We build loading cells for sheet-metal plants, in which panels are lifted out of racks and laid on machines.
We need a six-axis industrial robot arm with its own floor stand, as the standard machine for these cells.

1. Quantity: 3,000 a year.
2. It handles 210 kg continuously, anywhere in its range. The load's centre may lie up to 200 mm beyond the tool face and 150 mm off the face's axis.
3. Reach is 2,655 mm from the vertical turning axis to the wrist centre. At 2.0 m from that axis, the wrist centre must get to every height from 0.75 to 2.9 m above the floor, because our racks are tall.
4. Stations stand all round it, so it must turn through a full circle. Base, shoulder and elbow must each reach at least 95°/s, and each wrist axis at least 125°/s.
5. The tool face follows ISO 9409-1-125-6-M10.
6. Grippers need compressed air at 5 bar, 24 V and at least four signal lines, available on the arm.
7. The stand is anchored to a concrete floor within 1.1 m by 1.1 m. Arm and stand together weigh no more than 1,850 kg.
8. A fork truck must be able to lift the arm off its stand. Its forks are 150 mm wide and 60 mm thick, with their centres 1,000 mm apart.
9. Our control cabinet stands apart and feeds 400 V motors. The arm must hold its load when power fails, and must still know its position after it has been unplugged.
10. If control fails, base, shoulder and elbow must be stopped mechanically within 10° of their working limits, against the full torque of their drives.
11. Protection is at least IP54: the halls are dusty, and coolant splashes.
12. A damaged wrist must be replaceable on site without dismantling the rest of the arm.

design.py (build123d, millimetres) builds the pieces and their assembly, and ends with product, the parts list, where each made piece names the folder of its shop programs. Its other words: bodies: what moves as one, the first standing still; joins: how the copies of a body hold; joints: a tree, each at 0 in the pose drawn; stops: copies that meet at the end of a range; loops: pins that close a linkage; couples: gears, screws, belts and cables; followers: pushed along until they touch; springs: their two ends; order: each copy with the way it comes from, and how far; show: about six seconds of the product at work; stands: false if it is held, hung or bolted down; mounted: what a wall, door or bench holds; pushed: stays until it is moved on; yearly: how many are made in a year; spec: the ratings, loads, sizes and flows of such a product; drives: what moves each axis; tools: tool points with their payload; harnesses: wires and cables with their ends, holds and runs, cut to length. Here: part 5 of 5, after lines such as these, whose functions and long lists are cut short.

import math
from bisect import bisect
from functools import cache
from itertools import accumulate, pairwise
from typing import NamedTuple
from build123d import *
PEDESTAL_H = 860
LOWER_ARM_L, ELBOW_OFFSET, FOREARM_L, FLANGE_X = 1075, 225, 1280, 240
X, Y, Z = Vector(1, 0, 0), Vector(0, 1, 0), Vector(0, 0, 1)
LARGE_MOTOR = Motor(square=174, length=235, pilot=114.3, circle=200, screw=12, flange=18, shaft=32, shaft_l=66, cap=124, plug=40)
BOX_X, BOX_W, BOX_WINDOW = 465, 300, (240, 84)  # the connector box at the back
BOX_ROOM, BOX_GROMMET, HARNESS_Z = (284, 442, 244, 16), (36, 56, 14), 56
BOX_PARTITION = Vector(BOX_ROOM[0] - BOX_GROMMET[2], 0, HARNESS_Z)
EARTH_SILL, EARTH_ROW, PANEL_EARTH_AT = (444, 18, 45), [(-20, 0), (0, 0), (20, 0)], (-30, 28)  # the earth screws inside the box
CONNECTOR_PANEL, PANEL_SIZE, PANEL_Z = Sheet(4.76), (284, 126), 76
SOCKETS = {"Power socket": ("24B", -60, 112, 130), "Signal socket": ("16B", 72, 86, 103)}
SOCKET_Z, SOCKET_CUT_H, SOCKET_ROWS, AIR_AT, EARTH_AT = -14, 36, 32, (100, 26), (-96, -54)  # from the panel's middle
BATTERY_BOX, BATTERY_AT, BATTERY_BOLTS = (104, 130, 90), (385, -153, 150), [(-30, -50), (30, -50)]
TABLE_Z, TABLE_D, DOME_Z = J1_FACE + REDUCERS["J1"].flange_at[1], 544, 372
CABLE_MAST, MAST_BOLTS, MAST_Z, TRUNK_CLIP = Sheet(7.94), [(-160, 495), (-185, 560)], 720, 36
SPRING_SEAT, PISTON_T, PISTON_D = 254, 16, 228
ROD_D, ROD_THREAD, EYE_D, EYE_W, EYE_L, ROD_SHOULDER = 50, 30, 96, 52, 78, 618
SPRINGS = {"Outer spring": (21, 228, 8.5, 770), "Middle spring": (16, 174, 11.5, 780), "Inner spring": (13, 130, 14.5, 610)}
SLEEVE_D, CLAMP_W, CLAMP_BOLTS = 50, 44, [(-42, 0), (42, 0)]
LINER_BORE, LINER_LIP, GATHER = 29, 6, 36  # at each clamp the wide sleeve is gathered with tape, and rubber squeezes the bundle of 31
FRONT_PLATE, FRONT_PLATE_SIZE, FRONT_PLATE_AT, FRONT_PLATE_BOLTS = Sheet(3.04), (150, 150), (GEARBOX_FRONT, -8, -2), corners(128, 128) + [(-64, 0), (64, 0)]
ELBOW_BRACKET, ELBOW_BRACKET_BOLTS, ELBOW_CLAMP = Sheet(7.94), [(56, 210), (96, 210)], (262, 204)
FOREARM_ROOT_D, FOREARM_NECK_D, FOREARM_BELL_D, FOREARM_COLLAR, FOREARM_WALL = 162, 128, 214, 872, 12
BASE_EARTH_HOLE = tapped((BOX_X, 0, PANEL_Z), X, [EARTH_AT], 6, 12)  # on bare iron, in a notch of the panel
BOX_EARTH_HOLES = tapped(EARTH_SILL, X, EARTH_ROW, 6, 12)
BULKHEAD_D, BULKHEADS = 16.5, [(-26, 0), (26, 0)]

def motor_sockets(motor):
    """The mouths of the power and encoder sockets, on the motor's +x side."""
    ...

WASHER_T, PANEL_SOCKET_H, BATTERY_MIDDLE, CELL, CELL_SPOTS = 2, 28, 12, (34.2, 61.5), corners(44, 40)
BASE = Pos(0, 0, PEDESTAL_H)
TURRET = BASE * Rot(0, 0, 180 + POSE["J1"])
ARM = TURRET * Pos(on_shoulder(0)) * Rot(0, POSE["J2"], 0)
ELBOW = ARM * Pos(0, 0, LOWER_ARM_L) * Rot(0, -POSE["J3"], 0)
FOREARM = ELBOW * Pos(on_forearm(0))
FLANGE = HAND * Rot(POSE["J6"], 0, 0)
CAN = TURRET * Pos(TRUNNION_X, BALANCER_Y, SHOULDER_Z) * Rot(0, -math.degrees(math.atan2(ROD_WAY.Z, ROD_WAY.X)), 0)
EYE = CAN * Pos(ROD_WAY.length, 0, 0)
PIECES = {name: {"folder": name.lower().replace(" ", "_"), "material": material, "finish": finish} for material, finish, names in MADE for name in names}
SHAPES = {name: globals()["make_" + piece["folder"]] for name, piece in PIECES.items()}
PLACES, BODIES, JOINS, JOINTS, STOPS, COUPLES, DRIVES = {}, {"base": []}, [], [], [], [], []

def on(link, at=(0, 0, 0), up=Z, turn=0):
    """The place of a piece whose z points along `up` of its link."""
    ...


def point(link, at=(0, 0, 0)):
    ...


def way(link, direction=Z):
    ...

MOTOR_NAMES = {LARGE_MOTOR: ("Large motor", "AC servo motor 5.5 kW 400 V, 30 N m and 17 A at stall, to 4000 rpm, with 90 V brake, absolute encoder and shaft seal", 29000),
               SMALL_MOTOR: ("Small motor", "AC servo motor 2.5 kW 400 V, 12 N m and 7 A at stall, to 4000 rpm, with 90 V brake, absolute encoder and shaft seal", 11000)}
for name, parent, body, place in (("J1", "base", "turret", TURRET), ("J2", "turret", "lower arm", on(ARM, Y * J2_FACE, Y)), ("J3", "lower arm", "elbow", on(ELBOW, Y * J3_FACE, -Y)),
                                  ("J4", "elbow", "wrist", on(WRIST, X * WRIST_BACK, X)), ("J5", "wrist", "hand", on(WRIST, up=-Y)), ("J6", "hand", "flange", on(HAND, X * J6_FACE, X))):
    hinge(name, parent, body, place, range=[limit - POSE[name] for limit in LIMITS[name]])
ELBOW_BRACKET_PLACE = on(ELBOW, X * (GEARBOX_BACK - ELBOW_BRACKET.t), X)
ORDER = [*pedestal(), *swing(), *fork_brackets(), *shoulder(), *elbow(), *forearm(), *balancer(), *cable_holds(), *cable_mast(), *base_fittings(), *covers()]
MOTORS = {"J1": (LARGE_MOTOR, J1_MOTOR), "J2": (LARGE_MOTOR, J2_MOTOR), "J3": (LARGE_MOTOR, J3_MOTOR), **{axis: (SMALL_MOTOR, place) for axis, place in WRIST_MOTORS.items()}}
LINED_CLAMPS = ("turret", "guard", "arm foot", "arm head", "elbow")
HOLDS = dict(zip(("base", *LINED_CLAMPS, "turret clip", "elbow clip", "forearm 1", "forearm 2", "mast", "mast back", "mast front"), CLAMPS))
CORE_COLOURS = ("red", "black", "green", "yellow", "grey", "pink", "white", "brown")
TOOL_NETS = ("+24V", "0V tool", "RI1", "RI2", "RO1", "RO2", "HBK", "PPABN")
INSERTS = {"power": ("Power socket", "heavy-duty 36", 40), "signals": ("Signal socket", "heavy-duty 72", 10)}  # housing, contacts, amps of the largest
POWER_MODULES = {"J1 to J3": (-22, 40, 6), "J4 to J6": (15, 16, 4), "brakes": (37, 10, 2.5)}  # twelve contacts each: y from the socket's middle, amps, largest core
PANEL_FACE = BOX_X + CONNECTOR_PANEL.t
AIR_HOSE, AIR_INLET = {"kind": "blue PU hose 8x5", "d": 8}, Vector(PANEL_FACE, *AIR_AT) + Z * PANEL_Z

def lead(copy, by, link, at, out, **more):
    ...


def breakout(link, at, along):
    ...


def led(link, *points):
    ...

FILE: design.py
def coil(link, radii, heights, angles, step, tape=15):
    """The holds and runs of a spiral about the link's z, from "coil 0" to an open end. Every `step` degrees it is bound with tape.
    The holds also stand for what the coil lies on"""
    def spot(angle):
        r, z, turn = (a + (b - a) * angle / abs(angles[1] - angles[0]) for a, b in (radii, heights, angles))
        return Vector(r, 0, z).rotate(Axis.Z, turn)

    marks = [start + more for start in range(0, abs(angles[1] - angles[0]) + 1, step) for more in (0, tape)]
    holds, runs, tail = {f"coil {k}": breakout(link, spot(a), spot(a + 1) - spot(a - 1)) for k, a in enumerate(marks)}, [], marks[-1] + 2 * tape
    for k, ((a, b), names) in enumerate(zip(pairwise([*marks, tail]), pairwise([*holds, "open"]))):
        points = [spot(a + (b - a) * j / 24) for j in range(25)]
        via = [names[0], round(sum((q - p).length for p, q in pairwise(points)) + 0.2, 1), *led(link, *points[6:-1:6] * (b - a > 2 * tape)), names[1]]
        runs.append(via if k % 2 else {"via": via, "cover": "tape"})
    return holds, runs, {"by": "open", "at": point(link, spot(tail)), "out": way(link, (spot(tail - 1) - spot(tail + 1)).normalized())}


def earth_ring(k):
    """On the k-th screw of the sill in the connector box."""
    return lead(f"Earth screw-{k + 2}", "ring M6", BASE, BOX_EARTH_HOLES.points[k], Z, row=[1, 0, 0])


def earth_strap(name, end, k, length, *points):
    return {"name": name, "ends": {"panel": end, "base": earth_ring(k)}, "holds": {}, "runs": [["panel", length, *led(BASE, *points), "base"]],
            "after": "@cable mast", "wires": [["PE", "panel.1", "base.1", "6 mm2 green-yellow flex"]]}


def arm_harness():
    def insert(socket, by, y, **rating):
        return lead("Connector panel-1", by, BASE, (PANEL_FACE - 12, SOCKETS[socket][1] + y, PANEL_Z + SOCKET_Z), -X, drawn=f"{socket}-1", keyed="size", fitted_in_place=True, **rating)

    def screened(to, nets, sources, loads, supply=0):
        """A cable whose jacket ends in the connector box, where its cores and its drain wire go on singly. supply: the mm2 of a heavier first pair."""
        cores = [[net, str(9 * (len(cables) - 1) + pin), str(pin), colour, load] for pin, (net, colour, load) in enumerate(zip((*nets, "screen"), (*CORE_COLOURS, "clear"), (*loads, 0)), 1)]
        sizes = [supply if supply and k < 2 else 0.25 for k in range(len(cores))]
        wires.extend([net, source, f"jackets.{pin}", f"{mm2} mm2 {colour}", load] for source, mm2, (net, pin, _, colour, load) in zip((*sources, "screens.1"), sizes, cores))
        if supply:
            for core in cores[:2]:
                core[3] += f" {supply} mm2"
        pairs = f"3x2x0.25 + 2x{supply}" if supply else "4x2x0.25"
        cables.append({"kind": f"{pairs} screened torsion robot cable", "from": "jackets", "to": to, "cores": cores})

    socket, by, amps = INSERTS["signals"]
    ends = {name: insert("Power socket", "heavy-duty 12", y, amps=rated, mm2=mm2) for name, (y, rated, mm2) in POWER_MODULES.items()}
    ends |= {"signals": insert(socket, by, 0, amps=amps), "jackets": breakout(BASE, (400, SOCKETS[socket][1], PANEL_Z + SOCKET_Z), -X) | {"by": "strip"}, "earth": earth_ring(2)}
    ends |= {name: breakout(BASE, (385, y, 106), Y) | {"by": "splice"} for name, y in (("plus", -80), ("minus", -45), ("screens", -10))}
    ends |= {"air in": lead("Air union-1", "fitting", BASE, AIR_INLET - X * 20, -X), "cells": lead("Battery box-1", "JST XH 2", BASE, Vector(BATTERY_AT) - Z * 50, Y)}
    for name, copy, by, (y, _) in (("air out", "Air union-2", "fitting", BULKHEADS[0]), ("tool", "Tool socket-1", "mould", BULKHEADS[1])):
        ends[name] = lead(copy, by, ELBOW, Vector(FRONT_PLATE_AT) + (FRONT_PLATE.t - 20, y, 0), -X)
    wires = [["+6V", "cells.1", "plus.1", "0.34 mm2 red", 0.01], ["0V cells", "cells.2", "minus.1", "0.34 mm2 black", 0.01],
             *(["screen", "screens.1", end, "1.5 mm2 grey flex"] for end in ("earth.1", "signals.72"))]
    cables = [{**AIR_HOSE, "from": "air in", "to": "air out"}]
    screened("tool", TOOL_NETS, [f"signals.{60 + pin}" for pin in range(1, 9)], [1] * 8)
    for k, (axis, (motor, place)) in enumerate(MOTORS.items()):
        label, (power, signal), (size, amps) = MOTOR_NAMES[motor][0], motor_sockets(motor), (6, 17) if motor is LARGE_MOTOR else (2.5, 7)
        ends[f"{axis}M"] = lead(f"{label} back-{k % 3 + 1}", f"M{motor.plug} 6", place, power, X, keyed="label and length", fitted_in_place=motor is LARGE_MOTOR)
        ends[f"{axis}P"] = lead(f"{label} cap-{k % 3 + 1}", "M17 9", place, signal, X, keyed="label and length")
        leads = [("U", size, "red", amps), ("V", size, "white", amps), ("W", size, "black", amps), ("PE", size, "green-yellow", 0), ("BK+", 0.75, "brown", 0.4), ("BK-", 0.75, "blue", 0.4)]
        contacts = [f"{list(POWER_MODULES)[k // 3]}.{4 * (k % 3) + pin}" for pin in (1, 2, 3, 4)] + [f"brakes.{2 * k + pin}" for pin in (1, 2)]
        wires += [["PE" if net == "PE" else f"{axis} {net}", contacts[pin], f"{axis}M.{pin + 1}", f"{mm2} mm2 {colour} flex 600 V", load] for pin, (net, mm2, colour, load) in enumerate(leads)]
        screened(f"{axis}P", [*(f"{axis} {net}" for net in ("+5V", "0V", "SD", "SD-", "REQ", "REQ-")), "+6V", "0V cells"],
                 [*(f"signals.{6 * k + pin}" for pin in range(1, 7)), "plus.1", "minus.1"], [0.3] * 2 + [0.01] * 6, supply=0.5)
    for name, toward in (("J4M", X), ("J4P", X.rotate(Axis.Z, 40))):  # angled plugs
        ends[name]["exit"] = way(ELBOW, toward)
    holds = {name: hold for name, hold in HOLDS.items() if "forearm" not in name}
    holds |= {"left": breakout(ELBOW_BRACKET_PLACE, (195, ELBOW_CLAMP[1], -SLEEVE_D / 2), -X), "under": breakout(ELBOW, (118, 14, 132), (0, -1, -1.4))}
    holds |= {"power": breakout(BASE, (400, POWER_Y, PANEL_Z + SOCKET_Z), -X), "box": breakout(BASE, BOX_PARTITION + X * BOX_GROMMET[2] / 2, -X) | {"by": f"Grommet {BOX_GROMMET[0]}-1"}}
    loose = [["air in", 250, *led(BASE, (390, 106, 108), (335, 60, 100)), "box"], ["signals", 60, "jackets"], *([name, 70, "power"] for name in POWER_MODULES),
             ["cells", 75, "plus", 37, "minus", 37, "screens", 130, *led(BASE, (425, 55, 88)), "jackets"], ["screens", 120, *led(BASE, (420, 30, 104)), "earth"],
             ["turret clip", 330, *led(TURRET, (205, -205, 470), (185, -200, 590)), "J1P"], ["turret clip", 360, *led(TURRET, (270, -300, 425)), "J2P"],
             ["left", 340, *led(ELBOW, (95, 155, 250), (50, 150, 340), (0, 132, 382)), "J4P"],
             ["under", 275, *led(ELBOW, (108, -22, 55), (167, -30, 0)), "air out"], ["under", 280, *led(ELBOW, (110, -14, 55), (167, -14, 0)), "tool"],
             ["elbow clip", 270, *led(ELBOW, (160, -170, 70), (185, -235, 35)), "J3P"], ["elbow clip", 520, *led(ELBOW, (110, -190, 130), (-20, -285, 280)), "J5P"],
             ["elbow clip", 445, *led(ELBOW, (110, -190, 85), (-20, -285, 140)), "J6P"]]
    powered = [["power", 145, "box"], ["jackets", 155, "box"], ["box", 57, "base", 875, *led(BASE, (90, 0, HARNESS_Z), (20, 0, 85), (0, 0, 170), (0, 0, DOME_Z)), "mast"],
               ["mast", 185, *led(TURRET, (-52, 0, MAST_Z + 62)), "mast back", 510, *led(TURRET, (-98, 0, 580), (-72, 25, 465), (-25, 110, 417)), "turret"],
               ["mast", 170, *led(TURRET, (41, -21, MAST_Z + 58)), "mast front", 390, *led(TURRET, (78, -48, 560), (88, -76, 455)), "turret clip"],
               ["turret clip", 280, *led(TURRET, (235, -185, 470), (252, -172, 540)), "J1M"], ["turret clip", 265, *led(TURRET, (270, -255, 405)), "J2M"],
               ["left", 350, *led(ELBOW, (115, 155, 260), (105, 135, 360), (70, 90, 405)), "J4M"],
               ["left", 232, *led(ELBOW, (112, 105, 203), (112, 48, 194)), "under", 135, *led(ELBOW, (126, -20, 78)), "elbow clip"],
               ["elbow clip", 245, *led(ELBOW, (175, -135, 60), (248, -185, 35)), "J3M"], ["elbow clip", 440, *led(ELBOW, (110, -190, 130), (30, -265, 280)), "J5M"],
               ["elbow clip", 350, *led(ELBOW, (110, -190, 85), (30, -265, 140)), "J6M"]]
    sleeved = [["turret out", 162, *led(TURRET, (75, 303, 440), (105, 332, 468)), "guard in"],
               ["guard out", 540, *led(TURRET, (300, 338, 470), (450, 328, 515), (545, 316, 620), (535, 305, 730)), "arm foot in"],
               ["arm foot out", 536, *led(ARM, (68, 268, 370), (70, 260, 490), (68, 262, 610), (50, 282, 720)), "arm head in"],
               ["arm head out", 568, *led(ARM, (28, 335, 930), (70, 410, 1010)), *led(ELBOW, (125, 455, 80), (120, 400, 185)), "elbow in"]]
    gathered = [[f"{name} in", GATHER] * (name != "turret") + [name] + ([67, "left"] if name == "elbow" else [GATHER, f"{name} out"]) for name in LINED_CLAMPS]
    for mouth in (end for via in sleeved for end in (via[0], via[-1])):
        name, side = mouth.rsplit(" ", 1)
        at, along = (Vector(HOLDS[name][word]) for word in ("at", "along"))
        holds[mouth] = breakout(Pos(), at + along * (GATHER if side == "in" else -GATHER), along)
    covered = {"sleeve": powered, "grey tape": gathered, f"grey sleeve {SLEEVE_D - 2}": sleeved}
    runs = [*loose, *({"via": via, "cover": cover} for cover, vias in covered.items() for via in vias)]
    return {"name": "Arm", "after": "@cable mast", "ends": ends, "holds": holds, "runs": runs, "wires": wires, "cables": cables}


def tool_harness():
    """With no tool on the flange, its hose and cable lie as a bound coil on the forearm's flare."""
    holds, loops, spare = coil(on(FOREARM, up=X), (100, 134), (905, 968), (405, 1485), 180)
    holds |= {name: HOLDS[name] for name in ("forearm 1", "forearm 2")}
    holds["collar"] = breakout(FOREARM, (FOREARM_COLLAR + 10, -FOREARM_NECK_D / 2 - 14.5, 0), -Z) | {"by": "tape", "on": "Forearm-1"}
    outlets = Vector(FRONT_PLATE_AT) + X * (FRONT_PLATE.t + 16)
    ends = {"air": lead("Air union-2", "fitting", ELBOW, outlets + Y * BULKHEADS[0][0], X), "plug": lead("Tool socket-1", "M12 8", ELBOW, outlets + Y * BULKHEADS[1][0], X),
            "open": spare | {"body": "elbow"}}
    runs = [*([end, 505, *led(FOREARM, (395, -50, -170), (390, -102, -30), (400, -70, 78)), "forearm 1"] for end in ("air", "plug")),
            ["forearm 1", 284, "forearm 2", 198, *led(FOREARM, (848, -52, 70)), "collar", 362, *led(FOREARM, (886, -42, -72), (892, 45, -78), (899, 96, 0)), "coil 0"]]
    return {"name": "Tool lines", "ends": ends, "holds": holds, "runs": runs + loops,
            "cables": [{**AIR_HOSE, "from": "air", "to": "open"}, {"kind": "M12 sensor cable", "d": 7, "from": "plug", "to": "open", "amps": 1}]}


def floor_line(name, end, length, y, radii, heights, **conductors):
    """A line from the base's panel down to the coil on the floor, from where it goes on to the cabinet."""
    holds, loops, cabinet = coil(Pos(FLOOR_COIL), radii, heights, (0, -720), 120)
    bow = [(640, y - 30, PEDESTAL_H), (610, y - 150, 660)] if end["out"][0] > 0.5 else [(462, y - 50, 620)]
    fall = [*bow, (430, y / 2 - 380, 310), (250, y / 3 - 600, heights[0] + 40)]
    return {"name": name, "ends": {"robot": end, "open": cabinet}, "holds": holds,
            "runs": [["robot", length, *led(Pos(), *fall), "coil 0"], *loops], **conductors}


def air_line():
    ends = {"robot": lead("Air union-1", "fitting", BASE, AIR_INLET + X * 16, X), "open": {"by": "open", "at": [20, -505, 31], "out": [0.8, 0.6, 0]}}
    fall = led(Pos(), (560, 135, 940), (540, 125, 840), (470, -20, 640), (380, -140, 260), (270, -320, 85))
    return {"name": "Air line", "ends": ends, "holds": {}, "runs": [["robot", 1440, *fall, "open"]], "cables": [AIR_HOSE | OUTWARD]}


FLOOR_COIL, (POWER_Y, SIGNAL_Y) = (-90, -790, 0), (y for _, y, _, _ in SOCKETS.values())
PANEL_PLUGS = [lead(f"{socket}-1", by, BASE, (PANEL_FACE + PANEL_SOCKET_H, SOCKETS[socket][1], PANEL_Z + SOCKET_Z), X, row=[0, 1, 0], amps=amps, keyed="size") for socket, by, amps in INSERTS.values()]
OUTWARD = {"from": "robot", "to": "open"}
HARNESSES = [arm_harness(), tool_harness(), air_line(),
             earth_strap("Socket earth", lead("Power socket-1", "ferrule", BASE, (PANEL_FACE - 12, POWER_Y - 50, PANEL_Z + SOCKET_Z), -X), 0, 175, (425, -105, 85), (430, -50, 95)),
             earth_strap("Panel earth", lead("Earth screw-5", "ring M6", BASE, Vector(BOX_X, *PANEL_EARTH_AT) + Z * PANEL_Z, Y, row=[-1, 0, 0]), 1, 100, (445, 10, 112)),
             floor_line("Power cable", PANEL_PLUGS[0], 1380, POWER_Y, (250, 255), (85, 20), cables=[{"kind": "robot power cable, 36 cores", "d": 30, "amps": 17} | OUTWARD]),
             floor_line("Signal cable", PANEL_PLUGS[1], 1440, SIGNAL_Y, (215, 175), (90, 14), cables=[{"kind": "robot signal cable", "d": 16, "amps": 2} | OUTWARD]),
             floor_line("Earth lead", lead("Earth screw-1", "ring M6", BASE, BASE_EARTH_HOLE.points[0], -Z, row=[1, 0, 0]), 1210, -120, (150, 110), (110, 8),
                        wires=[["PE", "robot.1", "open.1", "6 mm2 green-yellow flex"]])]


def copies(name):
    shape = SHAPES[name]()
    return [place * shape for place in PLACES[name]]


if __name__ == "__main__":
    assembly = Compound(children=[
        *copies("Floor plate"),  # Floor plate
        *copies("Column panel"),  # Column panel
        *copies("Top plate"),  # Top plate
        *copies("Dowel 16x40"),  # Dowel 16x40
        *copies("Diamond pin 16x40"),  # Diamond pin 16x40
        *copies("Anchor"),  # Anchor

        *copies("J1 reducer case"),  # J1 reducer case
        *copies("J1 reducer carrier"),  # J1 reducer carrier
        *copies("J1 reducer input"),  # J1 reducer input
        *copies("J1 reducer seal"),  # J1 reducer seal
        *copies("J1 reducer O-ring"),  # J1 reducer O-ring
        *copies("J1 reducer main bearing"),  # J1 reducer main bearing
        *copies("J1 reducer disc"),  # J1 reducer disc
        *copies("J1 reducer crank"),  # J1 reducer crank
        *copies("J1 reducer sun bearing"),  # J1 reducer sun bearing
        *copies("Cable pipe"),  # Cable pipe
        *copies("Screw M6x20"),  # Screw M6x20
        *copies("Centre gear"),  # Centre gear
        *copies("Bearing 6824 inner ring"),  # Bearing 6824 inner ring
        *copies("Bearing 6824 outer ring"),  # Bearing 6824 outer ring
        *copies("Pipe lid"),  # Pipe lid
        *copies("Grommet 80"),  # Grommet 80
        *copies("Grommet 36"),  # Grommet 36
        *copies("Turret"),  # Turret
        *copies("Screw M12x60"),  # Screw M12x60
        *copies("Pipe seal"),  # Pipe seal
        *copies("Screw M5x10"),  # Screw M5x10
        *copies("Stop pin"),  # Stop pin
        *copies("Base"),  # Base
        *copies("Diamond pin 10x24"),  # Diamond pin 10x24
        *copies("Stop buffer 60"),  # Stop buffer 60
        *copies("Shim 20"),  # Shim 20
        *copies("Stop lever"),  # Stop lever
        *copies("Shoulder screw"),  # Shoulder screw
        *copies("Screw M16x60"),  # Screw M16x60
        *copies("Cable clip 36"),  # Cable clip 36
        *copies("Screw M6x12"),  # Screw M6x12
        *copies("Screw M8x12"),  # Screw M8x12
        *copies("Screw M20x65"),  # Screw M20x65
        *copies("Large motor flange"),  # Large motor flange
        *copies("Large motor stator"),  # Large motor stator
        *copies("Large motor back"),  # Large motor back
        *copies("Large motor rotor"),  # Large motor rotor
        *copies("Large motor cap"),  # Large motor cap
        *copies("Large motor brake"),  # Large motor brake
        *copies("Large motor encoder"),  # Large motor encoder
        *copies("Large motor front bearing"),  # Large motor front bearing
        *copies("Large motor rear bearing"),  # Large motor rear bearing
        *copies("Large motor O-ring"),  # Large motor O-ring
        *copies("Large motor shaft seal"),  # Large motor shaft seal
        *copies("J1 pinion"),  # J1 pinion
        *copies("End screw M8x20 washer 40"),  # End screw M8x20 washer 40
        *copies("Screw M12x35"),  # Screw M12x35
        *copies("Fork foot"),  # Fork foot
        *copies("Fork arm"),  # Fork arm
        *copies("Fork pocket"),  # Fork pocket
        *copies("Screw M12x40"),  # Screw M12x40
        *copies("Eye bolt"),  # Eye bolt
        *copies("Lower arm"),  # Lower arm
        *copies("Screw M6x14"),  # Screw M6x14
        *copies("J2 reducer case"),  # J2 reducer case
        *copies("J2 reducer carrier"),  # J2 reducer carrier
        *copies("J2 reducer input"),  # J2 reducer input
        *copies("J2 reducer seal"),  # J2 reducer seal
        *copies("J2 reducer O-ring"),  # J2 reducer O-ring
        *copies("J2 reducer main bearing"),  # J2 reducer main bearing
        *copies("J2 reducer disc"),  # J2 reducer disc
        *copies("J2 reducer crank"),  # J2 reducer crank
        *copies("Screw M12x30"),  # Screw M12x30
        *copies("End screw M8x35 washer 32"),  # End screw M8x35 washer 32
        *copies("J2 stop pin"),  # J2 stop pin
        *copies("Stop buffer 72"),  # Stop buffer 72
        *copies("Screw M12x90"),  # Screw M12x90
        *copies("Grease plug"),  # Grease plug
        *copies("Elbow housing"),  # Elbow housing
        *copies("Wave spring"),  # Wave spring
        *copies("J3 reducer case"),  # J3 reducer case
        *copies("J3 reducer carrier"),  # J3 reducer carrier
        *copies("J3 reducer input"),  # J3 reducer input
        *copies("J3 reducer seal"),  # J3 reducer seal
        *copies("J3 reducer O-ring"),  # J3 reducer O-ring
        *copies("J3 reducer main bearing"),  # J3 reducer main bearing
        *copies("J3 reducer disc"),  # J3 reducer disc
        *copies("J3 reducer crank"),  # J3 reducer crank
        *copies("Screw M10x30"),  # Screw M10x30
        *copies("Elbow bracket"),  # Elbow bracket
        *copies("Screw M8x20"),  # Screw M8x20
        *copies("Side cover"),  # Side cover
        *copies("Screw M12x120"),  # Screw M12x120
        *copies("Shim 35"),  # Shim 35
        *copies("Large mitre gear"),  # Large mitre gear
        *copies("J6 stub"),  # J6 stub
        *copies("Bearing 6704 inner ring"),  # Bearing 6704 inner ring
        *copies("Bearing 6704 outer ring"),  # Bearing 6704 outer ring
        *copies("Quill"),  # Quill
        *copies("Bearing 6007 inner ring"),  # Bearing 6007 inner ring
        *copies("Bearing 6007 outer ring"),  # Bearing 6007 outer ring
        *copies("Bearing 6008 inner ring"),  # Bearing 6008 inner ring
        *copies("Bearing 6008 outer ring"),  # Bearing 6008 outer ring
        *copies("Bearing 6902 inner ring"),  # Bearing 6902 inner ring
        *copies("Bearing 6902 outer ring"),  # Bearing 6902 outer ring
        *copies("J6 reducer case"),  # J6 reducer case
        *copies("J6 reducer carrier"),  # J6 reducer carrier
        *copies("J6 reducer input"),  # J6 reducer input
        *copies("J6 reducer seal"),  # J6 reducer seal
        *copies("J6 reducer O-ring"),  # J6 reducer O-ring
        *copies("J6 reducer main bearing"),  # J6 reducer main bearing
        *copies("J6 reducer disc"),  # J6 reducer disc
        *copies("J6 reducer crank"),  # J6 reducer crank
        *copies("Shim 15"),  # Shim 15
        *copies("Small mitre gear"),  # Small mitre gear
        *copies("End screw M6x12 washer 20"),  # End screw M6x12 washer 20
        *copies("J5 reducer case"),  # J5 reducer case
        *copies("J5 reducer carrier"),  # J5 reducer carrier
        *copies("J5 reducer input"),  # J5 reducer input
        *copies("J5 reducer seal"),  # J5 reducer seal
        *copies("J5 reducer O-ring"),  # J5 reducer O-ring
        *copies("J5 reducer main bearing"),  # J5 reducer main bearing
        *copies("J5 reducer disc"),  # J5 reducer disc
        *copies("J5 reducer crank"),  # J5 reducer crank
        *copies("Circlip"),  # Circlip
        *copies("Wrist body"),  # Wrist body
        *copies("Bore cap"),  # Bore cap
        *copies("Bearing 16011 inner ring"),  # Bearing 16011 inner ring
        *copies("Bearing 16011 outer ring"),  # Bearing 16011 outer ring
        *copies("J5 seal"),  # J5 seal
        *copies("Tilting housing"),  # Tilting housing
        *copies("Dowel 10x24"),  # Dowel 10x24
        *copies("Diamond pin 6x16"),  # Diamond pin 6x16
        *copies("Screw M10x75"),  # Screw M10x75
        *copies("Wrist cover"),  # Wrist cover
        *copies("Screw M10x50 washer 18"),  # Screw M10x50 washer 18
        *copies("Cross shaft"),  # Cross shaft
        *copies("Bearing 6202 inner ring"),  # Bearing 6202 inner ring
        *copies("Bearing 6202 outer ring"),  # Bearing 6202 outer ring
        *copies("Bearing sleeve"),  # Bearing sleeve
        *copies("Cross gear"),  # Cross gear
        *copies("Gear cover"),  # Gear cover
        *copies("Screw M10x25"),  # Screw M10x25
        *copies("Tool flange"),  # Tool flange
        *copies("Flange cap"),  # Flange cap
        *copies("Forearm"),  # Forearm
        *copies("J4 seal"),  # J4 seal
        *copies("J4 reducer case"),  # J4 reducer case
        *copies("J4 reducer carrier"),  # J4 reducer carrier
        *copies("J4 reducer input"),  # J4 reducer input
        *copies("J4 reducer seal"),  # J4 reducer seal
        *copies("J4 reducer O-ring"),  # J4 reducer O-ring
        *copies("J4 reducer main bearing"),  # J4 reducer main bearing
        *copies("J4 reducer disc"),  # J4 reducer disc
        *copies("J4 reducer crank"),  # J4 reducer crank
        *copies("Tube seal"),  # Tube seal
        *copies("Screw M8x45"),  # Screw M8x45
        *copies("Screw M10x35"),  # Screw M10x35
        *copies("Key 10x6x28"),  # Key 10x6x28
        *copies("J4 tube"),  # J4 tube
        *copies("Bearing 6012 inner ring"),  # Bearing 6012 inner ring
        *copies("Bearing 6012 outer ring"),  # Bearing 6012 outer ring
        *copies("J4 wheel"),  # J4 wheel
        *copies("J5 tube"),  # J5 tube
        *copies("Bearing 6908 inner ring"),  # Bearing 6908 inner ring
        *copies("Bearing 6908 outer ring"),  # Bearing 6908 outer ring
        *copies("J5 wheel"),  # J5 wheel
        *copies("J6 shaft"),  # J6 shaft
        *copies("Bearing 6806 inner ring"),  # Bearing 6806 inner ring
        *copies("Bearing 6806 outer ring"),  # Bearing 6806 outer ring
        *copies("J6 wheel"),  # J6 wheel
        *copies("Screw M12x40 washer 24"),  # Screw M12x40 washer 24
        *copies("Small motor flange"),  # Small motor flange
        *copies("Small motor stator"),  # Small motor stator
        *copies("Small motor back"),  # Small motor back
        *copies("Small motor rotor"),  # Small motor rotor
        *copies("Small motor cap"),  # Small motor cap
        *copies("Small motor brake"),  # Small motor brake
        *copies("Small motor encoder"),  # Small motor encoder
        *copies("Small motor front bearing"),  # Small motor front bearing
        *copies("Small motor rear bearing"),  # Small motor rear bearing
        *copies("Small motor O-ring"),  # Small motor O-ring
        *copies("Small motor shaft seal"),  # Small motor shaft seal
        *copies("J4 pinion"),  # J4 pinion
        *copies("End screw M8x20 washer 32"),  # End screw M8x20 washer 32
        *copies("Screw M8x30"),  # Screw M8x30
        *copies("J5 pinion"),  # J5 pinion
        *copies("J6 pinion"),  # J6 pinion
        *copies("Balancer rod"),  # Balancer rod
        *copies("Piston"),  # Piston
        *copies("Rod nut"),  # Rod nut
        *copies("Balancer cover"),  # Balancer cover
        *copies("Rod bush"),  # Rod bush
        *copies("Rod eye"),  # Rod eye
        *copies("Needle bearing"),  # Needle bearing
        *copies("Balancer case"),  # Balancer case
        *copies("Outer spring"),  # Outer spring
        *copies("Middle spring"),  # Middle spring
        *copies("Inner spring"),  # Inner spring
        *copies("Balancer cap"),  # Balancer cap
        *copies("Trunnion pin"),  # Trunnion pin
        *copies("Thrust washer"),  # Thrust washer
        *copies("Grease nipple"),  # Grease nipple
        *copies("Rod pin"),  # Rod pin
        *copies("Clamp liner"),  # Clamp liner
        *copies("Cable clamp"),  # Cable clamp
        *copies("Screw M6x10"),  # Screw M6x10
        *copies("Cable guard"),  # Cable guard
        *copies("Guard pad"),  # Guard pad
        *copies("Cable clip 20"),  # Cable clip 20
        *copies("Cable clip 22"),  # Cable clip 22
        *copies("Cable clip 14"),  # Cable clip 14
        *copies("Cable mast"),  # Cable mast
        *copies("Cable clip 30"),  # Cable clip 30
        *copies("Connector panel"),  # Connector panel
        *copies("Air union"),  # Air union
        *copies("Lock nut"),  # Lock nut
        *copies("Power socket"),  # Power socket
        *copies("Screw M4x8"),  # Screw M4x8
        *copies("Signal socket"),  # Signal socket
        *copies("Earth screw"),  # Earth screw
        *copies("Battery box"),  # Battery box
        *copies("Cell"),  # Cell
        *copies("Battery lid"),  # Battery lid
        *copies("Screw M5x16"),  # Screw M5x16
        *copies("Front plate"),  # Front plate
        *copies("Tool socket"),  # Tool socket
        *copies("Arm plate"),  # Arm plate
        *copies("J1 hood"),  # J1 hood
        *copies("J2 hood"),  # J2 hood
    ])

product = {
    "name": "Six-axis handling robot, 210 kg, on a pedestal",
    "yearly": 3000,
    "pieces": PIECES,
    "bodies": BODIES,
    "joins": JOINS,
    "joints": JOINTS,
    "stops": STOPS,
    "followers": [{"joint": "stop lever", "between": ["Stop lever-1", "Stop pin-1"], "pushed": True}],
    "loops": [{"between": ["rod", "lower arm"], "at": point(EYE), "axis": way(EYE, Y)}],
    "couples": COUPLES,
    "springs": [{"copy": f"{name}-1", "from": ["rod", point(EYE, -X * ROD_SHOULDER)], "to": ["balancer", point(CAN, X * SPRING_SEAT)]} for name in SPRINGS],
    "drives": DRIVES,
    "tools": [{"on": "Tool flange-1", "at": point(FLANGE, X * FLANGE_X), "payload_kg": 210}],
    "harnesses": HARNESSES,
    "order": ORDER,
    "stands": False,
    "mounted": ["Floor plate-1", *(f"Anchor-{k}" for k in range(1, 5))],
    "show": [
        {"move": {"J2": 12, "J3": 24, "J5": -12}, "seconds": 1},
        {"move": {"J2": -40, "J3": 10, "J5": -50}, "seconds": 1.2},
        {"move": {"J1": 100, "J4": 90, "J5": -10, "J6": -90}, "seconds": 1.4},
        {"move": {"J1": 130, "J2": 0, "J3": 20, "J4": 0, "J5": -110, "J6": 180}, "seconds": 1.5},
        {"move": {"J2": -45, "J3": 15, "J5": -140}, "seconds": 1},
        {"move": {"J1": 0, "J2": 0, "J3": 0, "J5": 0, "J6": 0}, "seconds": 1.6},
    ],
    "spec": {"grams": 1580000, "ip": 54, "mates": [["Tool flange-1", "PCD 125"]],
             "flows": [{"of": "air", "bar": 5, **dict(zip(("in", "out"), (point(place, Z * 14) for place in PLACES["Air union"]))), "bore": 3.5}]},
}
